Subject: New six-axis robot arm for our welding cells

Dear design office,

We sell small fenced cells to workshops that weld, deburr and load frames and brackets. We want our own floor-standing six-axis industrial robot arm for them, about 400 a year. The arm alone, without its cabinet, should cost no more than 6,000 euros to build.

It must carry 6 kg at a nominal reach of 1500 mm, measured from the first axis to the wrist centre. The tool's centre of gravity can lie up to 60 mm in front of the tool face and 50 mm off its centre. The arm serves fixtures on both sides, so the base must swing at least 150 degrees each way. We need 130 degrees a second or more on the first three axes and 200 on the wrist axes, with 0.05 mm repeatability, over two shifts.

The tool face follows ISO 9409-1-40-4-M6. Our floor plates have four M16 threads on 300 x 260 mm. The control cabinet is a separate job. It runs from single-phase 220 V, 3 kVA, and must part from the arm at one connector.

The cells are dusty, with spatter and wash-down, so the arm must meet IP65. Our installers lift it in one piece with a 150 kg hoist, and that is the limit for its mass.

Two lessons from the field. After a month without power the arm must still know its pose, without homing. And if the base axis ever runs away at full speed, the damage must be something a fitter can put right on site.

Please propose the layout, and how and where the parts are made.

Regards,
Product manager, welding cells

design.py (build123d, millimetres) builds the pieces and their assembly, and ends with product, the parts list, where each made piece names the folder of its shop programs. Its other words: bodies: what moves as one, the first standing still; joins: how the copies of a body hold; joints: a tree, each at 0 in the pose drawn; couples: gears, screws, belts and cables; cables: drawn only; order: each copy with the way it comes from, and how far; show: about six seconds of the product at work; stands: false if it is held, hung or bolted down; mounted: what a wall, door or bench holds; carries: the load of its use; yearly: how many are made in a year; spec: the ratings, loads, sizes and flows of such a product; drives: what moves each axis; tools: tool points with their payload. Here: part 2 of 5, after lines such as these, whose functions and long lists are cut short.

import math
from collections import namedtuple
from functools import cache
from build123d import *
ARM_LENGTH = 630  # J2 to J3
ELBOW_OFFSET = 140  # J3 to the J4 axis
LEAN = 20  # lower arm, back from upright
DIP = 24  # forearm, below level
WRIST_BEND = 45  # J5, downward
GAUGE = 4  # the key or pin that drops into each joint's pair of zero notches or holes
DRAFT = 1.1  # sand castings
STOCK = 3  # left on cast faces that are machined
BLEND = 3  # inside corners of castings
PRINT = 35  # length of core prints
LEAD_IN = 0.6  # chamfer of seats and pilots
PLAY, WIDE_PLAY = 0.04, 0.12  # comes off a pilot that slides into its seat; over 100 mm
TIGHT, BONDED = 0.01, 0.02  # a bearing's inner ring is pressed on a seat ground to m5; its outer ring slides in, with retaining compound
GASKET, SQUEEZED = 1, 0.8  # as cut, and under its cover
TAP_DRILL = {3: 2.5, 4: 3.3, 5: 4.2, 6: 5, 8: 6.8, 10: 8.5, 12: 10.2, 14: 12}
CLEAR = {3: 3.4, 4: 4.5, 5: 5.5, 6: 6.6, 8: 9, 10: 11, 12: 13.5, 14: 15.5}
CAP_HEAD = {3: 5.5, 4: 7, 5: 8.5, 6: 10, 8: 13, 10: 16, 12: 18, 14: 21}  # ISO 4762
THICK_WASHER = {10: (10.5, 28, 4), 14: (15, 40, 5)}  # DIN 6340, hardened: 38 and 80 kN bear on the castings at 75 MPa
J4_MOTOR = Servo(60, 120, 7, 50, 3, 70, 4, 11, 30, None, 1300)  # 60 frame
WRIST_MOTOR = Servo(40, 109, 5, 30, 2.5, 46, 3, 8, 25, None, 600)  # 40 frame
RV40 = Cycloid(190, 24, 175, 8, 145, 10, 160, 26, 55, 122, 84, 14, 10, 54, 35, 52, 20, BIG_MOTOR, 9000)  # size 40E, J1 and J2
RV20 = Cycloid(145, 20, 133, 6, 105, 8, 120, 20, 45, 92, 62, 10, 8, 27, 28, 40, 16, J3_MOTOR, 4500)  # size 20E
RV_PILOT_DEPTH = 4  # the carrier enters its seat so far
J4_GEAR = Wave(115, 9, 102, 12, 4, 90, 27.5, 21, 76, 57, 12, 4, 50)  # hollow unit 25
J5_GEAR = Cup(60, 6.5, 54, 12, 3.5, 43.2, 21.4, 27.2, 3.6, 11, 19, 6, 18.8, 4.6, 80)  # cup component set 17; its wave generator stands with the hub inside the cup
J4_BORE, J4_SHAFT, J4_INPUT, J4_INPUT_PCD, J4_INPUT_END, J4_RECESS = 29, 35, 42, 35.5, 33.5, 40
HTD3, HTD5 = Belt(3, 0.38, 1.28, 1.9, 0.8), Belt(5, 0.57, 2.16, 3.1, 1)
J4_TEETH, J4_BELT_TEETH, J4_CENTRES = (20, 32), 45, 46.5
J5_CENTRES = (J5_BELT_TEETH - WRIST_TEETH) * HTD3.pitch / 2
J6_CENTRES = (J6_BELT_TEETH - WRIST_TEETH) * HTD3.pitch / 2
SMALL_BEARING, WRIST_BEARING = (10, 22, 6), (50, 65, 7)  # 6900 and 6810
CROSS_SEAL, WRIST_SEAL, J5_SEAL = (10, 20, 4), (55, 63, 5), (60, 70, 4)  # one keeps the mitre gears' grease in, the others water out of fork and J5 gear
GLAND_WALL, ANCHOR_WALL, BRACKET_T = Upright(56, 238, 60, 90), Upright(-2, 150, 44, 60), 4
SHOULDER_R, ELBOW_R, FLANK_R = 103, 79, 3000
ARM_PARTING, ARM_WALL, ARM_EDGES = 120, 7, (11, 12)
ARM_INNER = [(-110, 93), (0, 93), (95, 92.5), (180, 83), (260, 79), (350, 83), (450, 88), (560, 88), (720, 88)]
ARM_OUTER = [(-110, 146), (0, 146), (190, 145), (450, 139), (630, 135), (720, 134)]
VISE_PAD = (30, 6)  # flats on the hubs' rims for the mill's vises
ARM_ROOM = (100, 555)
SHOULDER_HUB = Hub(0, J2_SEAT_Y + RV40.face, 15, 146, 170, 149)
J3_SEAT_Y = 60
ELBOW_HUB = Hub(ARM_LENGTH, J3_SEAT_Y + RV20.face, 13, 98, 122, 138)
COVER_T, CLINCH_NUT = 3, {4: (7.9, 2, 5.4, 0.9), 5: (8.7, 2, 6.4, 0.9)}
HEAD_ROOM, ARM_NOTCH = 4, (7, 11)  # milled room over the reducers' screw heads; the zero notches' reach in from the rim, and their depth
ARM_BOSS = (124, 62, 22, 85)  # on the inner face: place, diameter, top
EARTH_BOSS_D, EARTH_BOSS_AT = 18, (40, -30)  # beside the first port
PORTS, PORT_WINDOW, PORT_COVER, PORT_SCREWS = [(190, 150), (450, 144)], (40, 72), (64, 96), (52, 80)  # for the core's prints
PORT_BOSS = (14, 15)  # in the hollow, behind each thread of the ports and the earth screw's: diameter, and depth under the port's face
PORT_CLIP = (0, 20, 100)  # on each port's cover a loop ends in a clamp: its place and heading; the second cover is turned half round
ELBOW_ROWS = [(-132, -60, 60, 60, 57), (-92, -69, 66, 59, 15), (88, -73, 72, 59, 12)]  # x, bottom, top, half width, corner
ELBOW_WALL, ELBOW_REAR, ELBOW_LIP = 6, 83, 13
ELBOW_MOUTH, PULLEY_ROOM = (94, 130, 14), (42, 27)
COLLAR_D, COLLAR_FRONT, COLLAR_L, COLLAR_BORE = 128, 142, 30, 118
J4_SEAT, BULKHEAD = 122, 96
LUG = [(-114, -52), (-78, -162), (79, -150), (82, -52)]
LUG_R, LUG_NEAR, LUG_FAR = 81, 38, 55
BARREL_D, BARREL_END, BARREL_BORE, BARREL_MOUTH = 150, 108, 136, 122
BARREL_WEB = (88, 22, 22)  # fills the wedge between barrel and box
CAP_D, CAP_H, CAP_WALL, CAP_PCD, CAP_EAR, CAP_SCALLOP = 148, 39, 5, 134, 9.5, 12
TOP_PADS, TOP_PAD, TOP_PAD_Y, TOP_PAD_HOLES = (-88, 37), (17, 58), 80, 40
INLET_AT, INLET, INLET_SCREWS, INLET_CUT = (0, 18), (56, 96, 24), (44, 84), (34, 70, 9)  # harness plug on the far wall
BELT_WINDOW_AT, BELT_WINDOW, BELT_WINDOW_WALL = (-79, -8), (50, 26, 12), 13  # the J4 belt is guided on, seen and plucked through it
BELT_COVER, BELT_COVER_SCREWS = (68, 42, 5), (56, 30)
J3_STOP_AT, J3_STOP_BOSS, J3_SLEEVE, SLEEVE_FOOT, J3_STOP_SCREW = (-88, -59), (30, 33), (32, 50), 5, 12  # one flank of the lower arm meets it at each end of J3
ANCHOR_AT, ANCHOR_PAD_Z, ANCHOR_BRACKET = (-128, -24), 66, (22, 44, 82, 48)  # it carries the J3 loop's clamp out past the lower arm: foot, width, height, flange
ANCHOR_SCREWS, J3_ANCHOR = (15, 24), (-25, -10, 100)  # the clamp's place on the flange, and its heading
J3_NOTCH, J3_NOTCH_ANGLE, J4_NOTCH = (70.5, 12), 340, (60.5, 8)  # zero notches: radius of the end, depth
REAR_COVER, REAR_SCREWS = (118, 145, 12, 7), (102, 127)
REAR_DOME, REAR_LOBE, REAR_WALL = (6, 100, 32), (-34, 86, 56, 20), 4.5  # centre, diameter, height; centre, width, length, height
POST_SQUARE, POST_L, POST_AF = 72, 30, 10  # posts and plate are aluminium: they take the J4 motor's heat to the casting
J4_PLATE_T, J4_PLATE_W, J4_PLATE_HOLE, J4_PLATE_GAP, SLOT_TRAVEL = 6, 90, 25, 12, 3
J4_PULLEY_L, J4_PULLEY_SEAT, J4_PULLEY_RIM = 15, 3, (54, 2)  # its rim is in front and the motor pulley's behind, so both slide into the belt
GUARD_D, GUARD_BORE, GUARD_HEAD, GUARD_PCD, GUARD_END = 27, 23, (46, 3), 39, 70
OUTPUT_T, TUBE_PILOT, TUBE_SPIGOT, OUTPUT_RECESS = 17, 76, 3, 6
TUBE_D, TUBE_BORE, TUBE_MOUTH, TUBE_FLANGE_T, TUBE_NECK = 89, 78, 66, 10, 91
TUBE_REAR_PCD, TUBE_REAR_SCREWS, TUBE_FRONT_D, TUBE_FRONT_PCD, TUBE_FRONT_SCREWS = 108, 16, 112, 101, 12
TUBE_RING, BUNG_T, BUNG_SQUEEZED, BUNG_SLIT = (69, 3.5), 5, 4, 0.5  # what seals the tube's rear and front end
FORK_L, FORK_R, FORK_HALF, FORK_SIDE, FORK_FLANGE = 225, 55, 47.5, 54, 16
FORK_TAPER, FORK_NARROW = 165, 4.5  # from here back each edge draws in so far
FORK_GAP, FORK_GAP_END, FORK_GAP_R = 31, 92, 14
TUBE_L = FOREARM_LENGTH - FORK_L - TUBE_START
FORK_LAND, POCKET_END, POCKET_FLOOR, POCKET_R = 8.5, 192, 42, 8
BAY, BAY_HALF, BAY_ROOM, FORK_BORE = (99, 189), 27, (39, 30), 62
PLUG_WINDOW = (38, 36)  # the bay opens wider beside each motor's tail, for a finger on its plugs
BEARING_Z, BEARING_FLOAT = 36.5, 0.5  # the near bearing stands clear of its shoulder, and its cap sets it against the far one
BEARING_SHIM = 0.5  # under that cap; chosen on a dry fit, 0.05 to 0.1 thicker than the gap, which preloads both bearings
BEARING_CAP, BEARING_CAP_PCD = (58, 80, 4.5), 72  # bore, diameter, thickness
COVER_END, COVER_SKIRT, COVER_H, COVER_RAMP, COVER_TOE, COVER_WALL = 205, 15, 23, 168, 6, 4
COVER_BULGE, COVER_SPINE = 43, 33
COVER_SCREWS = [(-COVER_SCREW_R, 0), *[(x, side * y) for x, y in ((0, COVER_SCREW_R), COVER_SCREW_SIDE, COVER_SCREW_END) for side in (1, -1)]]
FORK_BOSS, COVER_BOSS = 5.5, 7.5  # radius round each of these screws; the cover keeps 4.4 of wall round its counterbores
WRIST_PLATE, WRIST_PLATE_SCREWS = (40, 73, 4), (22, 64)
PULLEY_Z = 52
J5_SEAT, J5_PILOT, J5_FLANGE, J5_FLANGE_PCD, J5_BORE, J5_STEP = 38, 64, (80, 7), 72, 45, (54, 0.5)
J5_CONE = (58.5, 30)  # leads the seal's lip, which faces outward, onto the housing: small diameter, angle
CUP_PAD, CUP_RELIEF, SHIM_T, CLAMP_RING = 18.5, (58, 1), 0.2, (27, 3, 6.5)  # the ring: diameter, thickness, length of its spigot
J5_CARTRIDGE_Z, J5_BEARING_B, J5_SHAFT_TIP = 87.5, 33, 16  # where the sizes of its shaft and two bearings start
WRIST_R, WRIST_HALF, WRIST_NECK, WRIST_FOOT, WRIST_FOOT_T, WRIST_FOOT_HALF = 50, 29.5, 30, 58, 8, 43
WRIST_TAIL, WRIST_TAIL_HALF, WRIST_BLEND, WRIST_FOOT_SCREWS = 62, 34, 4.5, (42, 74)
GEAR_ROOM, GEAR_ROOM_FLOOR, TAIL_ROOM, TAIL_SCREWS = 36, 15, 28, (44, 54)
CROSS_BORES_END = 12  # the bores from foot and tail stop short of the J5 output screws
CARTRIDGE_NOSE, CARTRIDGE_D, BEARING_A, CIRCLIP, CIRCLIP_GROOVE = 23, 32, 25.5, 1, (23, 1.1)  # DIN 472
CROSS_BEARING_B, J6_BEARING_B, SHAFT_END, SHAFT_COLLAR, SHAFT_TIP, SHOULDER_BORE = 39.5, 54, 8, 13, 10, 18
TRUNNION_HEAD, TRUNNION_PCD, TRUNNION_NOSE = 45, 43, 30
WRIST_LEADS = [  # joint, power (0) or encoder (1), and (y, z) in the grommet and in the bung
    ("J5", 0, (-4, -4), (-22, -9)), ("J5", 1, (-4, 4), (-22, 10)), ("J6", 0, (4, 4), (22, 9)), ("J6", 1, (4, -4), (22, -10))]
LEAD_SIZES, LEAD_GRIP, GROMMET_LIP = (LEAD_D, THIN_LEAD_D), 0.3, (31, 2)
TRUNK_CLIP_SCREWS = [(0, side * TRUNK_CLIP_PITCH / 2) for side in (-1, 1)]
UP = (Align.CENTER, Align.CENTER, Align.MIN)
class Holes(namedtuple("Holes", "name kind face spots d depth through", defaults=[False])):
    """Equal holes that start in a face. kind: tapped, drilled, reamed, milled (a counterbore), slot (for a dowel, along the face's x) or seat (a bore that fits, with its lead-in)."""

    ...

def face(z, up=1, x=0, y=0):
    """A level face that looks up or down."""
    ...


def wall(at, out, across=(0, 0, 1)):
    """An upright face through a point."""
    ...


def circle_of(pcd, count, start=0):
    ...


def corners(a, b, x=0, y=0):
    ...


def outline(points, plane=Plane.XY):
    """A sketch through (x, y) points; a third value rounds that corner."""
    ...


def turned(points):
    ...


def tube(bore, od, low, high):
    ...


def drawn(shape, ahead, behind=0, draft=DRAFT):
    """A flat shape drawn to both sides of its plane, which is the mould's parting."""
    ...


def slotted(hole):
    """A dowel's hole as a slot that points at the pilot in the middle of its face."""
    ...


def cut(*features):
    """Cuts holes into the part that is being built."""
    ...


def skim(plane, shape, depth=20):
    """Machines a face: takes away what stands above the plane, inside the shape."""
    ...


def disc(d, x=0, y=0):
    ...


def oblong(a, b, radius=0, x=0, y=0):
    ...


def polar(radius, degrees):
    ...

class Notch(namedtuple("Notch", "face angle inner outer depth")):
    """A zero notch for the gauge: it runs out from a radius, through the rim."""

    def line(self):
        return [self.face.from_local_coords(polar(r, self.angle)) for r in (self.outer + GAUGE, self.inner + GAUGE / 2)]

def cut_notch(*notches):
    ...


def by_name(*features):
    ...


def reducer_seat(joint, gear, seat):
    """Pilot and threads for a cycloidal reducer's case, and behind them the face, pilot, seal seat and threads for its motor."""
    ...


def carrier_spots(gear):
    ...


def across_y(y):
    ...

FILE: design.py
# ================================================================ Lower arm


def head_face(gear, hub):
    """The milled face that sweeps over a reducer's case screws."""
    return face(hub.seat - gear.face + gear.flange + gear.screw + HEAD_ROOM, -1, hub.x)


def hub_holes(joint, gear, hub):
    inner, floor = face(hub.seat - RV_PILOT_DEPTH, -1, hub.x), face(hub.seat + hub.web, 1, hub.x)
    screws, [(x, y)] = carrier_spots(gear)
    return (
        Holes(f"{joint} head room", "milled", head_face(gear, hub).offset(HEAD_ROOM), [(0, 0)], gear.pcd + CAP_HEAD[gear.screw] + 2 * HEAD_ROOM, HEAD_ROOM),
        Holes(f"{joint} case recess", "milled", inner.offset(18), [(0, 0)], gear.body + 4, 18),
        Holes(f"{joint} carrier pilot", "seat", inner, [(0, 0)], gear.hub, RV_PILOT_DEPTH),
        Holes(f"{joint} carrier dowel", "slot", Plane((hub.x + x, y, hub.seat), x_dir=(x, y), z_dir=(0, 0, -1)), [(0, 0)], gear.dowel, hub.web, True),
        Holes(f"{joint} screw face", "milled", floor.offset(STOCK), [(0, 0)], gear.hub_pcd + THICK_WASHER[gear.hub_screw][1] + 3, STOCK),
        Holes(f"{joint} carrier screws", "drilled", floor, screws, CLEAR[gear.hub_screw], hub.web, True),
        Holes(f"{joint} grease outlet", "tapped", floor, [(0, 0)], 6, hub.web, True),
        Holes(f"{joint} cover screws", "tapped", face(hub.top, 1, hub.x), circle_of((hub.cover + hub.pocket) / 2, 6, 30), 4, 9),
    )


ARM_HOLES = by_name(
    *hub_holes("J2", RV40, SHOULDER_HUB),
    *hub_holes("J3", RV20, ELBOW_HUB),
    *[Holes(f"port {k + 1} screws", "tapped", face(z, 1, x), corners(*PORT_SCREWS), 4, 8) for k, (x, z) in enumerate(PORTS)],
    Holes("earth screw", "tapped", face(PORTS[0][1], 1, PORTS[0][0]), [EARTH_BOSS_AT], 5, 8),
)
ARM_NOTCHES = [
    Notch(head_face(gear, hub), angle, radius - ARM_NOTCH[0], radius, ARM_NOTCH[1])
    for gear, hub, radius, angle in ((RV40, SHOULDER_HUB, SHOULDER_R, 90 + LEAN), (RV20, ELBOW_HUB, ELBOW_R, J3_NOTCH_ANGLE - 90 + LEAN + DIP))]


def arm_body(inset, edges, ends=None):
    """Two round hubs and a waist between them, thinner toward the elbow; with an inset, the room inside."""
    big, small, flank = SHOULDER_R - inset, ELBOW_R - inset, FLANK_R + inset
    along = ((big + flank) ** 2 - (small + flank) ** 2 + ARM_LENGTH**2) / (2 * ARM_LENGTH)  # the hollow flank touches both hubs
    centre, elbow = Vector(along, math.sqrt((big + flank) ** 2 - along**2)), Vector(ARM_LENGTH, 0)
    low, high, waist = centre.normalized() * big, elbow + (centre - elbow).normalized() * small, centre - Vector(0, flank)
    with BuildSketch(Plane.XY.offset(ARM_PARTING)) as plan:
        with BuildLine():
            for side in (1, -1):
                ThreePointArc(*[(p.X, side * p.Y) for p in (low, waist, high)])
            ThreePointArc(low, (-big, 0), (low.X, -low.Y))
            ThreePointArc(high, (ARM_LENGTH + small, 0), (high.X, -high.Y))
        make_face()
    with BuildSketch(across_y(-2 * SHOULDER_R)) as side_view:
        with BuildLine():
            inner, outer = Spline(*[(x, z + inset) for x, z in ARM_INNER]), Spline(*[(x, z - inset) for x, z in ARM_OUTER])
            Line(inner @ 0, outer @ 0)
            Line(inner @ 1, outer @ 1)
        make_face()
    with BuildPart() as body:
        if ends:
            extrude(plan.sketch, amount=50, both=True)
        else:
            add(drawn(plan.sketch, 50, 50))
        extrude(side_view.sketch, amount=4 * SHOULDER_R, dir=(0, 1, 0), mode=Mode.INTERSECT)
        for look, radius in zip((-1, 1), edges):
            fillet(max(body.faces(), key=lambda f: look * f.normal_at().Z * f.area).edges(), radius)
        if ends:
            with Locations(((ends[0] + ends[1]) / 2, 0, ARM_PARTING)):
                Box(ends[1] - ends[0], 300, 200, mode=Mode.INTERSECT)
    return body.part


@cache
def arm_outside():
    with BuildPart() as body:
        add(arm_body(0, ARM_EDGES))
        for x, z in PORTS:
            add(drawn(face(ARM_PARTING, 1, x) * oblong(PORT_COVER[0] + 4, PORT_COVER[1] + 4, 10), z + STOCK - ARM_PARTING, draft=3))
            fillet(body.edges(Select.NEW), BLEND)
        add(drawn(face(ARM_PARTING, 1, PORTS[0][0]) * disc(EARTH_BOSS_D, *EARTH_BOSS_AT), PORTS[0][1] + STOCK - ARM_PARTING, draft=3))
        add(drawn(face(ARM_PARTING, -1, *ARM_BOSS[:2]) * disc(ARM_BOSS[2] + 3), ARM_PARTING - ARM_BOSS[3], draft=3))
        fillet(body.edges(Select.NEW), BLEND)
        for gear, hub, radius in ((RV40, SHOULDER_HUB, SHOULDER_R), (RV20, ELBOW_HUB, ELBOW_R)):
            extrude(face(ARM_PARTING, 1, hub.x) * oblong(VISE_PAD[0], 2 * radius + 1), amount=VISE_PAD[1] / 2, both=True)
            add(drawn(face(ARM_PARTING, 1, hub.x) * disc(hub.cover + 4), hub.top + STOCK - ARM_PARTING, draft=3))
            fillet(body.edges(Select.NEW), BLEND)
            add(drawn(face(hub.top + STOCK, -1, hub.x) * disc(hub.pocket), hub.top - hub.seat - hub.web, draft=4), mode=Mode.SUBTRACT)
            add(drawn(face(80, 1, hub.x) * disc(gear.body), hub.seat - RV_PILOT_DEPTH - STOCK - 80, draft=3), mode=Mode.SUBTRACT)
    return body.part


@cache
def arm_core():
    with BuildPart() as core:
        add(arm_body(ARM_WALL, [edge - ARM_WALL for edge in ARM_EDGES], ARM_ROOM))
        for x, z in PORTS:
            add(drawn(face(ARM_PARTING, 1, x) * oblong(PORT_WINDOW[0] + 2, PORT_WINDOW[1] + 2, 14), z + PRINT - ARM_PARTING, draft=2))
        with Locations(*[at for name in ("port 1 screws", "port 2 screws", "earth screw") for at in ARM_HOLES[name].places()]):
            add(drawn(face(0, -1) * disc(PORT_BOSS[0]), PORT_BOSS[1], draft=5), mode=Mode.SUBTRACT)
    return core.part


def make_lower_arm():
    with BuildPart() as arm:
        add(arm_outside())
        add(arm_core(), mode=Mode.SUBTRACT)
        for hub in (SHOULDER_HUB, ELBOW_HUB):
            skim(face(hub.top, 1, hub.x), disc(hub.cover + 10))
        for x, z in PORTS:
            skim(face(z, 1, x), oblong(PORT_COVER[0] + 2 * EARTH_BOSS_D + 4, PORT_COVER[1] + 10))
        cut(*ARM_HOLES.values())
        cut_notch(*ARM_NOTCHES)
    return arm.part


def cover_holes(screws):
    return by_name(Holes("screws", "drilled", face(COVER_T), screws, CLEAR[4], COVER_T, True))


def hub_cover_holes(joint):
    return cover_holes(ARM_HOLES[f"{joint} cover screws"].spots)


def make_shoulder_cover():
    with BuildPart() as cover:
        Cylinder(SHOULDER_HUB.cover / 2, COVER_T, align=UP)
        cut(*hub_cover_holes("J2").values())
    return cover.part


def make_elbow_hub_cover():
    with BuildPart() as cover:
        Cylinder(ELBOW_HUB.cover / 2, COVER_T, align=UP)
        cut(*hub_cover_holes("J3").values())
    return cover.part


PORT_CLAMP = Pos(*PORT_CLIP[:2], COVER_T) * Rot(0, 0, PORT_CLIP[2])
PORT_HOLES = cover_holes(corners(*PORT_SCREWS)) | by_name(Holes("clinch nuts", "drilled", Plane(PORT_CLAMP), TRUNK_CLIP_SCREWS, CLINCH_NUT[5][2], COVER_T, True))


def make_port_cover():
    with BuildPart() as cover:
        extrude(oblong(*PORT_COVER, 8), amount=COVER_T)
        cut(*PORT_HOLES.values())
    return cover.part


def flat_gasket(outer, inner, spots, screw):
    with BuildPart() as gasket:
        extrude(outer, amount=GASKET)
        extrude(inner, amount=GASKET, mode=Mode.SUBTRACT)
        cut(Holes("screws", "drilled", face(GASKET), spots, CLEAR[screw], GASKET, True))
    return gasket.part


def make_port_gasket():
    return flat_gasket(oblong(*PORT_COVER, 8), oblong(*PORT_WINDOW, 13), corners(*PORT_SCREWS), 4)


# ================================================================ Elbow

J3_SEAT = face(-J3_SEAT_Y, -1, 0, -ELBOW_OFFSET)
BARREL_FACE = face(BARREL_END, 1, 0, -ELBOW_OFFSET)
COLLAR_FACE = wall((-COLLAR_FRONT, 0, 0), (-1, 0, 0))
J4_SEAT_FACE = wall((-J4_SEAT, 0, 0), (-1, 0, 0))
REAR_FACE = wall((ELBOW_REAR, -0.5, 0), (1, 0, 0), (0, 0, -1))
INLET_FACE = wall((*INLET_AT, -J3_SEAT_Y), (0, 0, -1), (0, 1, 0))
BELT_FACE = wall((*BELT_WINDOW_AT, -J3_SEAT_Y), (0, 0, -1), (0, 1, 0))
J3_STOP_FACE = face(-J3_SEAT_Y, -1, *J3_STOP_AT)
ANCHOR_FACE = face(-ANCHOR_PAD_Z, -1, *ANCHOR_AT)
ANCHOR_SPOTS = [(ANCHOR_SCREWS[0], side * ANCHOR_SCREWS[1] / 2) for side in (-1, 1)]
INLET_WALL = J3_SEAT_Y - ELBOW_ROWS[1][3] + ELBOW_WALL + 2
ELBOW_NOTCHES = [Notch(J3_SEAT, -J3_NOTCH_ANGLE, J3_NOTCH[0], LUG_R, J3_NOTCH[1]), Notch(COLLAR_FACE, 90, J4_NOTCH[0], COLLAR_D / 2, J4_NOTCH[1])]
POST_SPOT, POST_SPOT_OUT = 40, 37.5  # the spot faces for the motor plate's posts, cut from the front through the bore
ELBOW_HOLES = by_name(
    *reducer_seat("J3", RV20, J3_SEAT),
    Holes("J3 motor face", "milled", face(RV20.wall - J3_SEAT_Y + STOCK, 1, 0, -ELBOW_OFFSET), [(0, 0)], BARREL_MOUTH - 8, STOCK),
    Holes("cap screws", "tapped", BARREL_FACE, circle_of(CAP_PCD, 4), 5, 10),
    Holes("collar bore", "milled", COLLAR_FACE, [(0, 0)], COLLAR_BORE, COLLAR_FRONT - J4_SEAT),
    Holes("J4 reducer pilot", "seat", J4_SEAT_FACE, [(0, 0)], J4_GEAR.body, J4_SEAT - BULKHEAD + STOCK + 1, True),
    Holes("J4 case screws", "tapped", J4_SEAT_FACE, circle_of(J4_GEAR.pcd, J4_GEAR.screws), 4, 13),
    Holes("posts", "tapped", J4_SEAT_FACE, corners(POST_SQUARE, POST_SQUARE), 5, J4_SEAT - BULKHEAD, True),
    Holes("rear cover screws", "tapped", REAR_FACE, corners(*REAR_SCREWS), 4, 7.5),
    Holes("inlet screws", "tapped", INLET_FACE, corners(*INLET_SCREWS), 4, 8, True),
    Holes("belt cover screws", "tapped", BELT_FACE, corners(*BELT_COVER_SCREWS), 4, 8),
    Holes("stop screw", "tapped", J3_STOP_FACE, [(0, 0)], J3_STOP_SCREW, 23),
    Holes("bracket screws", "tapped", ANCHOR_FACE, ANCHOR_SPOTS, 5, 10),
    Holes("accessory holes", "tapped", wall((0, TOP_PAD_Y, 0), (0, 1, 0), (1, 0, 0)), [(x, side * TOP_PAD_HOLES / 2) for x in TOP_PADS for side in (-1, 1)], 6, 9),
    Holes("J3 grease inlet", "tapped", wall((0, -ELBOW_OFFSET - LUG_R, 10 - J3_SEAT_Y), (0, -1, 0)), [(0, 0)], 6, 9),
)
J3_GREASE_WAY = ELBOW_HOLES["J3 grease inlet"]._replace(name="J3 grease way", kind="drilled", d=TAP_DRILL[6], depth=33)


def elbow_section(x, low, high, half, corner, inset=0):
    lean = half * math.tan(math.radians(DRAFT))
    low, high, half, corner = low + inset, high - inset, half - inset, corner - inset
    return outline([(low, 0), (low + lean, -half, corner), (high - lean, -half, corner), (high, 0), (high - lean, half, corner), (low + lean, half, corner)], Plane.YZ.offset(x))


def anchor_pad(margin=0):
    return oblong(ANCHOR_BRACKET[0] - 3 + margin, ANCHOR_BRACKET[1] + margin, 4, ANCHOR_BRACKET[0] / 2)


@cache
def elbow_outside():
    j3 = (0, -ELBOW_OFFSET)
    with BuildPart() as lug:
        add([drawn(outline(LUG), LUG_NEAR, LUG_FAR), drawn(disc(2 * LUG_R, *j3), LUG_NEAR, LUG_FAR)])
    front, rear = -COLLAR_FRONT - STOCK - 1.2, ELBOW_ROWS[-1][0] - 0.2
    with BuildPart() as body:
        loft([elbow_section(*row) for row in ELBOW_ROWS], ruled=True)
        add(COLLAR_FACE * turned([(0, 2 * STOCK), (COLLAR_D / 2, 2 * STOCK), (COLLAR_D / 2, -COLLAR_L, 3), (0, -COLLAR_L)]))
        add(drawn(oblong(rear - front, 200, x=(front + rear) / 2), 70, 70), mode=Mode.INTERSECT)
        add(lug.part)
        fillet(body.edges(Select.NEW), BLEND - 1)
        add(drawn(face(LUG_NEAR - 8) * oblong(*BARREL_WEB[:2], 4, y=BARREL_D / 2 - ELBOW_OFFSET - 7), BARREL_WEB[2]))
        add(drawn(face(LUG_NEAR - 8) * disc(BARREL_D + 1, *j3), BARREL_END + STOCK - LUG_NEAR + 8))
        fillet(body.edges(Select.NEW), BLEND)
        add(drawn(face(5 - LUG_FAR, -1) * disc(RV20.od + 6, 0, ELBOW_OFFSET), J3_SEAT_Y + STOCK - LUG_FAR + 5, draft=3))
        add(drawn(INLET_FACE.offset(-6) * oblong(INLET[0] + 4, INLET[1] + 4, 8), STOCK + 6, draft=3))
        add(drawn(BELT_FACE.offset(-10) * oblong(BELT_COVER[0] + 3, BELT_COVER[1] + 3, 6), STOCK + 10, draft=3))
        add(drawn(J3_STOP_FACE.offset(-10) * disc(J3_STOP_BOSS[0] + 2), STOCK + 10, draft=3))
        add(drawn(ANCHOR_FACE.offset(-30) * anchor_pad(2), STOCK + 30, draft=2))
        for x in TOP_PADS:
            with BuildPart(mode=Mode.PRIVATE) as pad:
                add(drawn(oblong(TOP_PAD[0], 24, x=x, y=TOP_PAD_Y - 11.6), TOP_PAD[1] / 2, TOP_PAD[1] / 2))
                fillet(pad.edges().filter_by(Axis.Y).filter_by(lambda e: abs(e.center().Z) > 1), 7)
            add(pad.part)
    return body.part


@cache
def elbow_core():
    front, rear = ELBOW_ROWS[1], ELBOW_ROWS[2]
    motor_face = RV20.wall - J3_SEAT_Y
    inner = [(LUG[0][0] + 22, LUG[0][1]), (LUG[1][0] + 4, -ELBOW_OFFSET - 8), (LUG[2][0] - 8, -ELBOW_OFFSET), (LUG[3][0] - 13, LUG[3][1])]
    with BuildPart() as core:
        loft([elbow_section(STOCK - BULKHEAD, *front[1:], ELBOW_WALL), elbow_section(ELBOW_REAR - ELBOW_LIP, rear[1] + 0.4, rear[2] - 0.6, *rear[3:], ELBOW_WALL)], ruled=True)
        extrude(outline([(*p, 6) for p in inner], face(ELBOW_WALL - LUG_FAR)), amount=LUG_FAR + LUG_NEAR - 2 * ELBOW_WALL)
        add(wall((STOCK - BULKHEAD, -J4_CENTRES, 0), (1, 0, 0)) * tube(0, PULLEY_ROOM[0], 0, PULLEY_ROOM[1]))  # round the J4 motor's pulley
        add(J3_SEAT * tube(0, 2 * LUG_R - 4, 1 - RV20.wall, 0), mode=Mode.SUBTRACT)
        extrude(BELT_FACE * oblong(*BELT_COVER), amount=-BELT_WINDOW_WALL, mode=Mode.SUBTRACT)
        add(J3_STOP_FACE * tube(0, J3_STOP_BOSS[0], -J3_STOP_BOSS[1], 0), mode=Mode.SUBTRACT)
        with Locations((0, -ELBOW_OFFSET)):
            bore, mouth, neck, pilot = BARREL_BORE / 2, BARREL_MOUTH / 2, RV20.sleeve / 2 - 1, RV20.pilot / 2 - STOCK
            floor = RV20.pilot_h + 1 - STOCK - J3_SEAT_Y
            add(turned([(0, BARREL_END + PRINT), (mouth, BARREL_END + PRINT), (mouth, BARREL_END - 13), (bore, BARREL_END - 20), (bore, motor_face - 1), (0, motor_face - 1)]))
            add(tube(0, BARREL_MOUTH - 12, motor_face - 2, motor_face + STOCK), mode=Mode.SUBTRACT)
            add(turned([(0, 0), (neck, 0), (neck, floor), (pilot, floor), (pilot, -J3_SEAT_Y - PRINT), (0, -J3_SEAT_Y - PRINT)]))
        extrude(REAR_FACE.offset(PRINT) * oblong(*ELBOW_MOUTH), amount=-PRINT - ELBOW_LIP - 1)
        bore, collar = J4_GEAR.body / 2 - STOCK, COLLAR_BORE / 2 - STOCK
        add(J4_SEAT_FACE * turned([(0, -40), (bore, -40), (bore, STOCK), (collar, STOCK), (collar, 20 + PRINT), (0, 20 + PRINT)]))
    return core.part


def make_elbow_housing():
    with BuildPart() as housing:
        add(elbow_outside())
        add(elbow_core(), mode=Mode.SUBTRACT)
        for plane in (BARREL_FACE, COLLAR_FACE, REAR_FACE):
            skim(plane, oblong(500, 500))
        skim(J3_SEAT, disc(RV20.od + 10))
        skim(INLET_FACE, oblong(INLET[0] + 10, INLET[1] + 10))
        skim(BELT_FACE, oblong(BELT_COVER[0] + 10, BELT_COVER[1] + 10))
        skim(J3_STOP_FACE, disc(J3_STOP_BOSS[0] + 10))
        skim(ANCHOR_FACE, anchor_pad(4))
        skim(INLET_FACE.offset(-INLET_WALL), oblong(*INLET_CUT))
        skim(BELT_FACE.offset(-BELT_WINDOW_WALL - 0.5), oblong(*BELT_WINDOW))
        for x, y in circle_of(2 * POST_SPOT_OUT, 4, 45):
            skim(wall((-BULKHEAD, 0, 0), (1, 0, 0)), disc(POST_SPOT, x, y), 2 * STOCK)
        cut(*ELBOW_HOLES.values(), J3_GREASE_WAY)
        cut_notch(*ELBOW_NOTCHES)
    return housing.part


ELBOW_CLAMP = Pos(*J3_ANCHOR[:2], ANCHOR_BRACKET[2]) * Rot(0, 0, J3_ANCHOR[2])
ANCHOR_HOLES = by_name(
    Holes("screws", "drilled", face(BRACKET_T), ANCHOR_SPOTS, CLEAR[5], BRACKET_T, True),
    Holes("clamp screws", "tapped", Plane(ELBOW_CLAMP), TRUNK_CLIP_SCREWS, 5, BRACKET_T, True),
)


def make_elbow_bracket():
    (foot, wide, high, flange), t = ANCHOR_BRACKET, BRACKET_T
    section = [(foot, 0), (0, 0, 2 * t), (0, high - t, t), (-flange, high - t), (-flange, high), (t, high, 2 * t), (t, t, t), (foot, t)]
    with BuildPart() as bracket:
        extrude(outline(section, Plane.XZ), amount=wide / 2, both=True)
        fillet(bracket.edges().filter_by(Axis.Z).filter_by(lambda e: not -1 < e.center().X < t + 1), t)
        cut(*ANCHOR_HOLES.values())
    return bracket.part


BELT_COVER_HOLES = by_name(Holes("screws", "drilled", face(COVER_T), corners(*BELT_COVER_SCREWS), CLEAR[4], COVER_T, True))


def make_belt_cover():
    with BuildPart() as cover:
        extrude(oblong(*BELT_COVER), amount=COVER_T)
        cut(*BELT_COVER_HOLES.values())
    return cover.part


def make_belt_gasket():
    return flat_gasket(oblong(*BELT_COVER), oblong(*BELT_WINDOW), corners(*BELT_COVER_SCREWS), 4)


CAP_HOLES = by_name(Holes("screws", "drilled", face(CAP_EAR), circle_of(CAP_PCD, 4), CLEAR[5], CAP_EAR, True))


def j3_cap_outside():
    with BuildPart() as cap:
        add(drawn(face(-STOCK) * disc(CAP_D + 1), CAP_H + STOCK))
        fillet(cap.edges().sort_by(Axis.Z)[-1], 4)
    return cap.part


def j3_cap_room():
    with BuildSketch(face(-STOCK)) as plan:
        Circle(CAP_D / 2 - CAP_WALL)
        with PolarLocations(CAP_PCD / 2, 4):  # bosses behind the scallops
            Circle(CAP_SCALLOP / 2 + CAP_WALL, mode=Mode.SUBTRACT)
        fillet(plan.vertices(), 6)
    with BuildPart() as room:
        add(drawn(plan.sketch, CAP_H - CAP_WALL + STOCK, draft=1.5))
        fillet(room.faces().sort_by(Axis.Z)[-1].edges(), 3)
    return room.part


def make_j3_cap():
    with BuildPart() as cap:
        add(j3_cap_outside())
        add(j3_cap_room(), mode=Mode.SUBTRACT)
        skim(face(0, -1), oblong(200, 200))
        with BuildSketch(face(CAP_EAR)):  # scallops for the screws
            with PolarLocations(CAP_PCD / 2 + CAP_SCALLOP / 2, 4):
                SlotCenterToCenter(CAP_SCALLOP, CAP_SCALLOP)
        extrude(amount=CAP_H, mode=Mode.SUBTRACT)
        cut(*CAP_HOLES.values())
    return cap.part


def make_cap_gasket():
    return flat_gasket(disc(CAP_D), disc(BARREL_MOUTH), circle_of(CAP_PCD, 4), 5)


REAR_COVER_HOLES = by_name(Holes("screws", "drilled", face(REAR_COVER[3]), corners(*REAR_SCREWS), CLEAR[4], REAR_COVER[3], True))


def rear_bulges(inset):
    (dome_y, dome_d, dome_h), (lobe_y, lobe_w, lobe_l, lobe_h) = REAR_DOME, REAR_LOBE
    bulges = []
    for shape, high, edge in ((disc(dome_d - 2 * inset, y=dome_y), dome_h, 12), (oblong(lobe_w - 2 * inset, lobe_l - 2 * inset, 18 - inset, y=lobe_y), lobe_h, 8)):
        with BuildPart() as bulge:
            add(drawn(face(-STOCK) * shape, high + STOCK - inset, draft=4))
            fillet(bulge.faces().sort_by(Axis.Z)[-1].edges(), edge - inset)
        bulges.append(bulge.part)
    return bulges[0] + bulges[1]

def rear_cover_outside():
    with BuildPart() as cover:
        add(drawn(face(-STOCK) * oblong(*REAR_COVER[:3]), REAR_COVER[3] + STOCK, draft=2))
        fillet(cover.faces().sort_by(Axis.Z)[-1].edges(), 1.5)
        add(rear_bulges(0))
        fillet(cover.faces().filter_by(Plane.XY).filter_by_position(Axis.Z, REAR_COVER[3] - 0.1, REAR_COVER[3] + 0.1)[0].inner_wires()[0].edges(), 3)
    return cover.part


def make_rear_cover():
    with BuildPart() as cover:
        add(rear_cover_outside())
        add(rear_bulges(REAR_WALL), mode=Mode.SUBTRACT)
        skim(face(0, -1), oblong(200, 200))
        cut(*REAR_COVER_HOLES.values())
    return cover.part


def make_rear_gasket():
    return flat_gasket(oblong(*REAR_COVER[:3]), oblong(*ELBOW_MOUTH), corners(*REAR_SCREWS), 4)


# ---- J4 drive: z forward along J4


def pitch_radius(belt, teeth):
    return belt.pitch * teeth / (2 * math.pi)


J4_PLATE_OUTLINE = [(-J4_PLATE_W / 2, J4_PLATE_W / 2, 7), (-J4_PLATE_W / 2, -45, 5), (-J4_MOTOR.side / 2, -52), (-J4_MOTOR.side / 2, -J4_CENTRES - J4_MOTOR.side / 2, 4)]
J4_PLATE_HOLES = by_name(
    Holes("motor pilot", "drilled", face(J4_PLATE_T), [(0, -J4_CENTRES)], J4_MOTOR.pilot + 0.2, J4_PLATE_T, True),
    Holes("motor screws", "tapped", face(0, -1, 0, -J4_CENTRES), circle_of(J4_MOTOR.pcd, 4, 45), 4, J4_PLATE_T, True),
)


def make_j4_motor_plate():
    with BuildPart() as plate:
        with BuildSketch():
            add(outline([*J4_PLATE_OUTLINE, *[(-p[0], *p[1:]) for p in J4_PLATE_OUTLINE[::-1]]]))
            with Locations(*corners(POST_SQUARE, POST_SQUARE)):
                SlotCenterToCenter(SLOT_TRAVEL, CLEAR[5], rotation=90, mode=Mode.SUBTRACT)
            Circle(J4_PLATE_HOLE / 2, mode=Mode.SUBTRACT)
            Rectangle(J4_PLATE_GAP, J4_PLATE_W, align=(Align.CENTER, Align.MIN), mode=Mode.SUBTRACT)  # lets the leads out when the motor is changed
        extrude(amount=J4_PLATE_T)
        cut(*J4_PLATE_HOLES.values())
    return plate.part


def toothed(belt, teeth):
    """A pulley's section, with a groove on +x."""
    tip = pitch_radius(belt, teeth) - belt.land
    with BuildSketch() as section:
        Circle(tip)
        with PolarLocations(tip - belt.depth + belt.groove / 2 + 1.5, teeth):
            SlotCenterToCenter(3, belt.groove, mode=Mode.SUBTRACT)
    return section.sketch


J4_PULLEY_R = pitch_radius(HTD5, J4_TEETH[1]) - HTD5.land
J4_PULLEY_HOLES = by_name(
    Holes("shaft seat", "seat", face(J4_PULLEY_L), [(0, 0)], J4_INPUT, J4_PULLEY_SEAT),
    Holes("cable bore", "milled", face(J4_PULLEY_L - J4_PULLEY_SEAT), [(0, 0)], J4_BORE, J4_PULLEY_L - J4_PULLEY_SEAT, True),
    Holes("screws", "drilled", face(0, -1), circle_of(J4_INPUT_PCD, 6), CLEAR[3], J4_PULLEY_L - J4_PULLEY_SEAT, True),
)


def make_j4_pulley():
    with BuildPart() as pulley:
        extrude(toothed(HTD5, J4_TEETH[1]), amount=J4_PULLEY_L)
        add(tube(0, J4_PULLEY_RIM[0], J4_PULLEY_L - J4_PULLEY_RIM[1], J4_PULLEY_L))
        cut(*J4_PULLEY_HOLES.values())
    return pulley.part


OUTPUT_FLOOR = OUTPUT_T - OUTPUT_RECESS
OUTPUT_SPIGOT_R, OUTPUT_RELIEF_R = (J4_RECESS - PLAY) / 2, J4_SHAFT / 2 + 0.75
OUTPUT_SECTION = [(GUARD_D / 2, 2), (GUARD_D / 2, OUTPUT_FLOOR, LEAD_IN), (TUBE_PILOT / 2, OUTPUT_FLOOR), (TUBE_PILOT / 2, OUTPUT_T, LEAD_IN), (COLLAR_D / 2, OUTPUT_T, 1), (COLLAR_D / 2, 0, 1),
                  (OUTPUT_SPIGOT_R, 0), (OUTPUT_SPIGOT_R, -1.5, 0.4), (OUTPUT_RELIEF_R, -1.5), (OUTPUT_RELIEF_R, 2)]
OUTPUT_HOLES = by_name(
    Holes("reducer screws", "drilled", face(OUTPUT_FLOOR), circle_of(J4_GEAR.hub_pcd, J4_GEAR.hub_screws), CLEAR[4], OUTPUT_FLOOR, True),
    Holes("tube screws", "tapped", face(OUTPUT_T), circle_of(TUBE_REAR_PCD, TUBE_REAR_SCREWS, 180 / TUBE_REAR_SCREWS), 5, OUTPUT_T, True),
    slotted(Holes("tube dowel", "slot", face(OUTPUT_T), [(0, TUBE_REAR_PCD / 2)], 4, 8)),
    Holes("guard screws", "tapped", face(OUTPUT_FLOOR), circle_of(GUARD_PCD, 3, 15), 3, 6),
)
OUTPUT_NOTCH = Notch(face(0, -1), 270, J4_NOTCH[0], COLLAR_D / 2, J4_NOTCH[1])


def make_j4_output_flange():
    with BuildPart() as flange:
        add(turned(OUTPUT_SECTION))
        cut(*OUTPUT_HOLES.values())
        cut_notch(OUTPUT_NOTCH)
    return flange.part


GUARD_L = J4_SEAT + J4_GEAR.face + OUTPUT_FLOOR - GUARD_END
GUARD_SECTION = [(GUARD_D / 2 - 0.3, -GUARD_L, 0.4), (GUARD_D / 2 - 0.3, -12), (GUARD_D / 2 - 0.05, -10), (GUARD_D / 2 - 0.05, 0), (GUARD_HEAD[0] / 2, 0), (GUARD_HEAD[0] / 2, GUARD_HEAD[1], 0.5),
                 (GUARD_BORE / 2, GUARD_HEAD[1], 2), (GUARD_BORE / 2, -GUARD_L, 0.6)]
GUARD_HOLES = by_name(Holes("screws", "drilled", face(GUARD_HEAD[1]), OUTPUT_HOLES["guard screws"].spots, CLEAR[3], GUARD_HEAD[1], True))


def make_guard_tube():
    with BuildPart() as guard:
        add(turned(GUARD_SECTION))
        cut(*GUARD_HOLES.values())
    return guard.part


# ================================================================ Forearm

TUBE_HOLES = by_name(
    Holes("rear screws", "drilled", face(0, -1), OUTPUT_HOLES["tube screws"].spots, CLEAR[5], TUBE_FLANGE_T, True),
    Holes("rear dowel", "reamed", face(0, -1), [(0, -TUBE_REAR_PCD / 2)], 4, TUBE_FLANGE_T, True),
    Holes("front screws", "drilled", face(TUBE_L), circle_of(TUBE_FRONT_PCD, TUBE_FRONT_SCREWS, 15), CLEAR[5], TUBE_FLANGE_T, True),
    Holes("front dowel", "reamed", face(TUBE_L), [(0, TUBE_FRONT_PCD / 2)], 4, TUBE_FLANGE_T, True),
)


NECK_END, NECK_BLEND = TUBE_FLANGE_T + 7, 2


def tube_outside(end):
    """Both flanges, each as end(its diameter) gives it, and the barrel between them."""
    rear, front = ([*end(d), (TUBE_NECK / 2, NECK_END), (TUBE_D / 2, NECK_END + NECK_BLEND)] for d in (COLLAR_D, TUBE_FRONT_D))
    return rear + [(p[0], TUBE_L - p[1], *p[2:]) for p in front[::-1]]


def tube_flange(d):
    spigot = (TUBE_PILOT - PLAY) / 2
    return [(spigot, -TUBE_SPIGOT, LEAD_IN), (spigot, 0), (d / 2, 0, LEAD_IN), (d / 2, TUBE_FLANGE_T), (TUBE_NECK / 2, TUBE_FLANGE_T)]


def tube_room(past):
    bore, mouth = TUBE_BORE / 2, TUBE_MOUTH / 2
    return [(mouth, TUBE_L + past), (mouth, TUBE_L - 12), (bore, TUBE_L - 30), (bore, 30), (mouth, 12), (mouth, -past)]


TUBE_SECTION = tube_outside(tube_flange) + tube_room(TUBE_SPIGOT)


def make_forearm_tube():
    with BuildPart() as forearm:
        add(turned(TUBE_SECTION))
        cut(*TUBE_HOLES.values())
    return forearm.part


def make_lead_bung():
    """Shuts the tube's front end, and takes the twist off the wrist motors' plugs, which are pushed through its two slits."""
    with BuildPart() as bung:
        with BuildSketch():
            Circle(TUBE_PILOT / 2 - 0.5)
            for _, which, _, (y, z) in WRIST_LEADS:
                with Locations((-z, y)):
                    Circle((LEAD_SIZES[which] - LEAD_GRIP) / 2, mode=Mode.SUBTRACT)
            for (*_, (y, start)), (*_, (_, end)) in (WRIST_LEADS[:2], WRIST_LEADS[2:]):
                with Locations((-(start + end) / 2, y)):
                    Rectangle(abs(end - start), BUNG_SLIT, mode=Mode.SUBTRACT)
        extrude(amount=BUNG_T)
    return bung.part


FORK_REAR = wall((FORK_L, 0, 0), (1, 0, 0), (0, 0, -1))
ZERO_PIN_R = FORK_R - FORK_LAND / 2  # J5's zero hole lies under the near gasket, which shuts it
FORK_HOLES = by_name(
    Holes("tube pilot", "seat", FORK_REAR, [(0, 0)], TUBE_PILOT, TUBE_SPIGOT + BUNG_SQUEEZED),
    Holes("tube screws", "tapped", FORK_REAR, TUBE_HOLES["front screws"].spots, 5, 12),
    slotted(Holes("tube dowel", "slot", FORK_REAR, TUBE_HOLES["front dowel"].spots, 4, 8)),
    Holes("J5 reducer recess", "milled", face(-POCKET_FLOOR, -1), [(0, 0)], J5_FLANGE[0] + 1, POCKET_FLOOR - J5_SEAT),
    Holes("J5 reducer pilot", "seat", face(-J5_SEAT, -1), [(0, 0)], J5_PILOT, J5_SEAT - FORK_GAP + 0.5, True),
    Holes("J5 case screws", "tapped", face(-J5_SEAT, -1), circle_of(J5_FLANGE_PCD, 8, 22.5), 4, J5_SEAT - FORK_GAP, True),
    Holes("bearing seat", "seat", face(POCKET_FLOOR), [(0, 0)], WRIST_BEARING[1] + BONDED, POCKET_FLOOR - BEARING_Z + BEARING_FLOAT),
    Holes("seal seat", "seat", face(BEARING_Z - BEARING_FLOAT), [(0, 0)], WRIST_SEAL[1], BEARING_Z - FORK_GAP, True),
    Holes("bearing cap screws", "tapped", face(POCKET_FLOOR), circle_of(BEARING_CAP_PCD, 4, 45), 3, 7),
    Holes("zero pin", "reamed", face(FORK_SIDE), [polar(ZERO_PIN_R, 180 + WRIST_BEND)], GAUGE, FORK_SIDE - FORK_GAP, True),
    Holes("J5 plate screws", "tapped", face(-POCKET_FLOOR, -1, J5_CENTRES), corners(*WRIST_PLATE_SCREWS), 4, POCKET_FLOOR - BAY_ROOM[1], True),
    Holes("J6 plate screws", "tapped", face(POCKET_FLOOR, 1, J6_CENTRES), corners(*WRIST_PLATE_SCREWS), 4, POCKET_FLOOR - BAY_ROOM[1], True),
    Holes("near cover screws", "tapped", face(FORK_SIDE), COVER_SCREWS, 3, 8),
    Holes("far cover screws", "tapped", face(-FORK_SIDE, -1), COVER_SCREWS, 3, 8),
)


def keyhole(radius, half, end, corner):
    """A round end about the wrist centre that runs back into a strip, which narrows toward the tube."""
    narrow = half - FORK_NARROW * (end - FORK_TAPER) / (COVER_END - FORK_TAPER)
    with BuildSketch() as shape:
        Circle(radius)
        add(outline([(0, -half), (FORK_TAPER, -half, 60), (end, -narrow, corner), (end, narrow, corner), (FORK_TAPER, half, 60), (0, half)]))
        fillet(shape.vertices().filter_by_position(Axis.X, 1, radius), 30)
    return shape.sketch.face()


def fork_pocket(inset=0):
    return keyhole(FORK_R - FORK_LAND - inset, FORK_HALF - FORK_LAND - inset, POCKET_END - inset, POCKET_R)


def with_bosses(boss, inset=0):
    """The belt pocket, with a boss round each cover screw that stands beside it."""
    with BuildSketch() as shape:
        add(fork_pocket(inset))
        with Locations(*[at for at in COVER_SCREWS if at[0] < FORK_TAPER]):
            Circle(boss + inset, mode=Mode.SUBTRACT)
        fillet(shape.vertices().filter_by(lambda v: any(abs(math.dist(at, (v.X, v.Y)) - boss - inset) < 0.01 for at in COVER_SCREWS)), POCKET_R - inset)
    return shape.sketch.face()


@cache
def fork_outside():
    side, flange = FORK_SIDE + STOCK, TUBE_FRONT_D / 2
    with BuildPart() as body:
        add(drawn(keyhole(FORK_R + 1, FORK_HALF + 1, FORK_L - FORK_FLANGE + 2, 4), side, side))
        add(FORK_REAR * turned([(0, 2 * STOCK), (flange, 2 * STOCK), (flange, -FORK_FLANGE), (FORK_HALF - 6, -FORK_FLANGE - 32), (0, -FORK_FLANGE - 32)]))
        add(drawn(oblong(2 * (FORK_L + STOCK + 1), 200), 70, 70), mode=Mode.INTERSECT)
        for up in (1, -1):
            add(drawn(face(up * side, -up) * with_bosses(FORK_BOSS, 2), FORK_SIDE - POCKET_FLOOR, draft=4), mode=Mode.SUBTRACT)
    return body.part


@cache
def fork_gap_core():
    with BuildPart() as core:
        back = -FORK_R - PRINT
        extrude(outline([(back, -FORK_GAP), (FORK_GAP_END, -FORK_GAP, FORK_GAP_R), (FORK_GAP_END, FORK_GAP, FORK_GAP_R), (back, FORK_GAP)], Plane.XZ), amount=100, both=True)
        add(drawn(outline([(back + 1, -FORK_R - PRINT), (2 * FORK_GAP_END, -FORK_R - PRINT), (2 * FORK_GAP_END, FORK_R + PRINT), (back + 1, FORK_R + PRINT)]), 40, 40), mode=Mode.INTERSECT)
        Cylinder(WRIST_BEARING[0] / 2, 2 * (POCKET_FLOOR + STOCK))
    return core.part


@cache
def fork_bay_core():
    length, middle = BAY[1] - BAY[0], (BAY[0] + BAY[1]) / 2
    with BuildPart() as core:
        extrude(oblong(length, 2 * BAY_HALF, 3, middle), amount=POCKET_FLOOR + STOCK, both=True)
        extrude(Plane.YZ.offset(BAY[0]) * oblong(2 * BAY_ROOM[0], 2 * BAY_ROOM[1], 3), amount=length + 12)
        for x, side in ((J5_CENTRES, 1), (J6_CENTRES, -1)):
            extrude(oblong(*PLUG_WINDOW, 4, x, -side * PLUG_WINDOW[1] / 2), amount=side * (POCKET_FLOOR + STOCK))
        add(FORK_REAR * tube(0, FORK_BORE, BAY[1] - FORK_L, PRINT))
    return core.part


def make_fork():
    with BuildPart() as fork:
        add(fork_outside())
        add([fork_gap_core(), fork_bay_core()], mode=Mode.SUBTRACT)
        skim(FORK_REAR, oblong(200, 200))
        for up in (1, -1):
            skim(face(up * FORK_SIDE, up), oblong(600, 200))
            skim(face(up * POCKET_FLOOR, up), with_bosses(FORK_BOSS))
        cut(*FORK_HOLES.values())
    return fork.part


COVER_HEAD_Z = 4.5
COVER_HOLES = by_name(
    Holes("counterbores", "milled", face(COVER_SKIRT), COVER_SCREWS, 6.2, COVER_SKIRT - COVER_HEAD_Z),
    Holes("screws", "drilled", face(COVER_HEAD_Z), COVER_SCREWS, CLEAR[3], COVER_HEAD_Z, True),
)


def cover_body(inset):
    """The skirt and the raised panel over the belt, both ramped down toward the tube; with an inset, the room under them."""
    rim = fork_pocket() if inset else keyhole(FORK_R + 0.3, FORK_HALF + 0.3, COVER_END, 8)
    top, start = COVER_H - inset, COVER_SKIRT - inset - 1
    with BuildPart() as body:
        add(drawn(face(-STOCK) * rim, COVER_SKIRT - inset + STOCK, draft=2))
        if not inset:
            fillet(body.faces().sort_by(Axis.Z)[-1].edges(), 1.5)
        add(drawn(face(start) * keyhole(COVER_BULGE - inset, COVER_SPINE - inset, POCKET_END - 4, 8), top - start, draft=15))
        fillet(body.edges(Select.NEW), BLEND)
        ramp = [(COVER_RAMP, top + 2), (COVER_END + 1, COVER_TOE - inset - 0.4), (COVER_END + 1, top + 2)]
        extrude(outline(ramp, across_y(-2 * FORK_R)), amount=4 * FORK_R, dir=(0, 1, 0), mode=Mode.SUBTRACT)
    return body.part


def cover_room():
    with BuildPart() as room:
        add(cover_body(COVER_WALL))
        add(drawn(face(-STOCK) * with_bosses(COVER_BOSS), COVER_H, draft=2), mode=Mode.INTERSECT)
    return room.part


def make_fork_cover():
    with BuildPart() as cover:
        add(cover_body(0))
        add(cover_room(), mode=Mode.SUBTRACT)
        skim(face(0, -1), oblong(600, 200))
        cut(*COVER_HOLES.values())
    return cover.part


def make_fork_gasket():
    return flat_gasket(keyhole(FORK_R, FORK_HALF, COVER_END, 8), with_bosses(FORK_BOSS), COVER_SCREWS, 3)


WRIST_PLATE_HOLES = by_name(
    Holes("motor pilot", "drilled", face(WRIST_PLATE[2]), [(0, 0)], WRIST_MOTOR.pilot + 0.2, WRIST_PLATE[2], True),
    Holes("motor screws", "tapped", face(0, -1), circle_of(WRIST_MOTOR.pcd, 4, 45), 3, WRIST_PLATE[2], True),
)


def make_wrist_motor_plate():
    with BuildPart() as plate:
        with BuildSketch():
            RectangleRounded(*WRIST_PLATE[:2], 4)
            with Locations(*corners(*WRIST_PLATE_SCREWS)):
                SlotCenterToCenter(SLOT_TRAVEL, CLEAR[4], mode=Mode.SUBTRACT)
        extrude(amount=WRIST_PLATE[2])
        cut(*WRIST_PLATE_HOLES.values())
    return plate.part


# ================================================================ Wrist

WRIST_FOOT_FACE = wall((-WRIST_FOOT, 0, 0), (-1, 0, 0))
WRIST_TAIL_FACE = wall((WRIST_TAIL, 0, 0), (1, 0, 0))
CUP_FACE = face(-CUP_PAD, -1)
# The gear room takes 20 g of gear grease through its plug; old grease is pushed out at the tail cap
WRIST_HOLES = by_name(
    Holes("gear room", "seat", face(WRIST_HALF), [(0, 0)], GEAR_ROOM, WRIST_HALF + GEAR_ROOM_FLOOR),
    Holes("trunnion screws", "tapped", face(WRIST_HALF), circle_of(TRUNNION_PCD, 6, 30), 3, 11),
    Holes("J5 seal seat", "seat", face(-WRIST_HALF, -1), [(0, 0)], J5_SEAL[1], J5_SEAL[2]),
    Holes("J5 bearing seat", "seat", CUP_FACE.offset(WRIST_BEARING[2]), [(0, 0)], WRIST_BEARING[1] + BONDED, WRIST_BEARING[2]),
    Holes("J5 output pilot", "reamed", CUP_FACE, [(0, 0)], J5_GEAR.bore, CUP_PAD - GEAR_ROOM_FLOOR, True),
    Holes("J5 output screws", "drilled", CUP_FACE, circle_of(J5_GEAR.boss_pcd, J5_GEAR.boss_screws, 30), CLEAR[3], CUP_PAD - GEAR_ROOM_FLOOR, True),
    Holes("zero pin", "reamed", face(WRIST_HALF), [(-ZERO_PIN_R, 0)], GAUGE, 6),
    Holes("grease plug", "tapped", wall((0, -WRIST_R, 0), (0, -1, 0)), [(0, 0)], 6, 9),
    Holes("J6 housing bore", "seat", WRIST_FOOT_FACE, [(0, 0)], CARTRIDGE_D, WRIST_FOOT - CROSS_BORES_END),
    Holes("J6 housing screws", "tapped", WRIST_FOOT_FACE, corners(*WRIST_FOOT_SCREWS), 5, WRIST_FOOT_T + 1, True),
    Holes("tail room", "milled", WRIST_TAIL_FACE, [(0, 0)], TAIL_ROOM, WRIST_TAIL - CROSS_BORES_END),
    Holes("tail cap screws", "tapped", WRIST_TAIL_FACE, corners(*TAIL_SCREWS), 3, 8),
)
WRIST_GREASE_WAY = WRIST_HOLES["grease plug"]._replace(name="grease way", kind="drilled", d=TAP_DRILL[6], depth=WRIST_R - GEAR_ROOM / 2 + 1, through=True)


def wrist_outline():
    foot = WRIST_FOOT - WRIST_FOOT_T
    with BuildSketch() as shape:
        Circle(WRIST_R)
        Rectangle(WRIST_TAIL, 2 * WRIST_TAIL_HALF, align=(Align.MIN, Align.CENTER))
        Rectangle(foot, 2 * WRIST_NECK, align=(Align.MAX, Align.CENTER))
        with Locations((-foot, 0)):
            Rectangle(WRIST_FOOT_T, 2 * WRIST_FOOT_HALF, align=(Align.MAX, Align.CENTER))
        fillet(shape.vertices().filter_by(lambda v: -foot - 1 < v.X < WRIST_R and abs(v.Y) < WRIST_TAIL_HALF + 1), WRIST_BLEND)
    return shape.sketch.face()


def make_wrist_body():
    with BuildPart() as body:
        extrude(wrist_outline(), amount=WRIST_HALF, both=True)
        cut(*WRIST_HOLES.values(), WRIST_GREASE_WAY)
        add(CUP_FACE * tube(J5_GEAR.boss, CUP_RELIEF[0], -CUP_RELIEF[1], 0), mode=Mode.SUBTRACT)
    return body.part


TAIL_CAP_HOLES = by_name(Holes("screws", "drilled", face(COVER_T), corners(*TAIL_SCREWS), CLEAR[3], COVER_T, True))


def make_tail_cap():
    with BuildPart() as cap:
        extrude(oblong(2 * WRIST_HALF, 2 * WRIST_TAIL_HALF, 3), amount=COVER_T)
        cut(*TAIL_CAP_HOLES.values())
    return cap.part


def make_tail_gasket():
    return flat_gasket(oblong(2 * WRIST_HALF, 2 * WRIST_TAIL_HALF, 3), disc(TAIL_ROOM), corners(*TAIL_SCREWS), 3)


def cartridge_bore(bearing_b, end):
    """Bore for two 6900 bearings and a DIN 472 circlip; z from the wrist centre; on J5, from J5_CARTRIDGE_Z toward it."""
    bore, groove, shoulder = (SMALL_BEARING[1] + BONDED) / 2, CIRCLIP_GROOVE[0] / 2, bearing_b + SMALL_BEARING[2]
    start = BEARING_A - CIRCLIP_GROOVE[1]
    return [(bore, CARTRIDGE_NOSE, LEAD_IN), (bore, start), (groove, start), (groove, BEARING_A), (bore, BEARING_A), (bore, shoulder), (SHOULDER_BORE / 2, shoulder), (SHOULDER_BORE / 2, end)]


TRUNNION_END = PULLEY_Z - 1
CROSS_SEAL_Z = TRUNNION_END - CROSS_SEAL[2] - 0.5
TRUNNION_SECTION = [
    ((GEAR_ROOM - PLAY) / 2, CARTRIDGE_NOSE, LEAD_IN), ((GEAR_ROOM - PLAY) / 2, WRIST_HALF), (WRIST_SEAL[0] / 2, WRIST_HALF, LEAD_IN), (WRIST_SEAL[0] / 2, BEARING_Z),
    ((WRIST_BEARING[0] + TIGHT) / 2, BEARING_Z), ((WRIST_BEARING[0] + TIGHT) / 2, TRUNNION_HEAD, LEAD_IN), (TRUNNION_NOSE / 2, TRUNNION_HEAD), (TRUNNION_NOSE / 2, TRUNNION_END, LEAD_IN),
    (CROSS_SEAL[1] / 2, TRUNNION_END, 0.4), (CROSS_SEAL[1] / 2, CROSS_SEAL_Z), *cartridge_bore(CROSS_BEARING_B, CROSS_SEAL_Z)[::-1]]
TRUNNION_HOLES = by_name(Holes("screws", "drilled", face(TRUNNION_HEAD), WRIST_HOLES["trunnion screws"].spots, CLEAR[3], TRUNNION_HEAD - WRIST_HALF, True))


def make_trunnion():
    with BuildPart() as trunnion:
        add(turned(TRUNNION_SECTION))
        cut(*TRUNNION_HOLES.values())
    return trunnion.part


BEARING_CAP_RECESS = BEARING_Z + WRIST_BEARING[2] + BEARING_SHIM - POCKET_FLOOR
BEARING_CAP_SECTION = [(BEARING_CAP[1] / 2, 0, 0.4), (BEARING_CAP[1] / 2, BEARING_CAP[2], LEAD_IN), (BEARING_CAP[0] / 2, BEARING_CAP[2], 0.4), (BEARING_CAP[0] / 2, BEARING_CAP_RECESS),
                       (WRIST_BEARING[1] / 2 + 0.1, BEARING_CAP_RECESS), (WRIST_BEARING[1] / 2 + 0.1, 0, 0.4)]
BEARING_CAP_HOLES = by_name(Holes("screws", "drilled", face(BEARING_CAP[2]), FORK_HOLES["bearing cap screws"].spots, CLEAR[3], BEARING_CAP[2], True))


def make_bearing_cap():
    with BuildPart() as cap:
        add(turned(BEARING_CAP_SECTION))
        cut(*BEARING_CAP_HOLES.values())
    return cap.part


# ---- J5 gear: z from the wrist centre toward the J5 belt; in cap and shaft, the other way

SPLINE_Z, J5_FLANGE_Z, J5_SHOULDER = CUP_PAD + SHIM_T + J5_GEAR.deep, J5_SEAT + J5_FLANGE[1], CUP_PAD + WRIST_BEARING[2]
J5_CONE_END = J5_SHOULDER + J5_STEP[1] + (J5_SEAL[0] - J5_CONE[0]) / 2 / math.tan(math.radians(J5_CONE[1]))
J5_HOUSING_SECTION = [
    (J5_BORE / 2, CUP_PAD, 0.4), ((WRIST_BEARING[0] - BONDED) / 2, CUP_PAD, 0.4), ((WRIST_BEARING[0] - BONDED) / 2, J5_SHOULDER), (J5_STEP[0] / 2, J5_SHOULDER), (J5_STEP[0] / 2, J5_SHOULDER + J5_STEP[1]),
    (J5_CONE[0] / 2, J5_SHOULDER + J5_STEP[1]), (J5_SEAL[0] / 2, J5_CONE_END), (J5_SEAL[0] / 2, FORK_GAP), ((J5_PILOT - PLAY) / 2, FORK_GAP, LEAD_IN), ((J5_PILOT - PLAY) / 2, J5_SEAT),
    (J5_FLANGE[0] / 2, J5_SEAT, 0.4), (J5_FLANGE[0] / 2, J5_FLANGE_Z, LEAD_IN), (J5_GEAR.od / 2, J5_FLANGE_Z, LEAD_IN), (J5_GEAR.od / 2, SPLINE_Z), (J5_BORE / 2, SPLINE_Z)]
J5_HOUSING_HOLES = by_name(
    Holes("screws", "drilled", face(J5_FLANGE_Z), FORK_HOLES["J5 case screws"].spots, CLEAR[4], J5_FLANGE[1], True),
    Holes("spline screws", "tapped", face(SPLINE_Z), circle_of(J5_GEAR.pcd, J5_GEAR.screws), 3, 8),
)


def make_j5_housing():
    with BuildPart() as housing:
        add(turned(J5_HOUSING_SECTION))
        cut(*J5_HOUSING_HOLES.values())
    return housing.part


CLAMP_SPIGOT_R = (J5_GEAR.bore - 0.02) / 2
CLAMP_RING_SECTION = [(0, -CLAMP_RING[2]), (CLAMP_SPIGOT_R, -CLAMP_RING[2], 0.4), (CLAMP_SPIGOT_R, 0), (CLAMP_RING[0] / 2, 0, 0.4), (CLAMP_RING[0] / 2, CLAMP_RING[1], 0.4), (0, CLAMP_RING[1])]
CLAMP_RING_HOLES = by_name(Holes("output screws", "tapped", face(CLAMP_RING[1]), WRIST_HOLES["J5 output screws"].spots, 3, CLAMP_RING[1], True))


def make_j5_clamp_ring():
    """Lies in the cup, and is the nut of its screws; its spigot centres the cup in the wrist body."""
    with BuildPart() as ring:
        add(turned(CLAMP_RING_SECTION))
        cut(*CLAMP_RING_HOLES.values())
    return ring.part


J5_CAP_SEAT = J5_CARTRIDGE_Z - SPLINE_Z - J5_GEAR.width
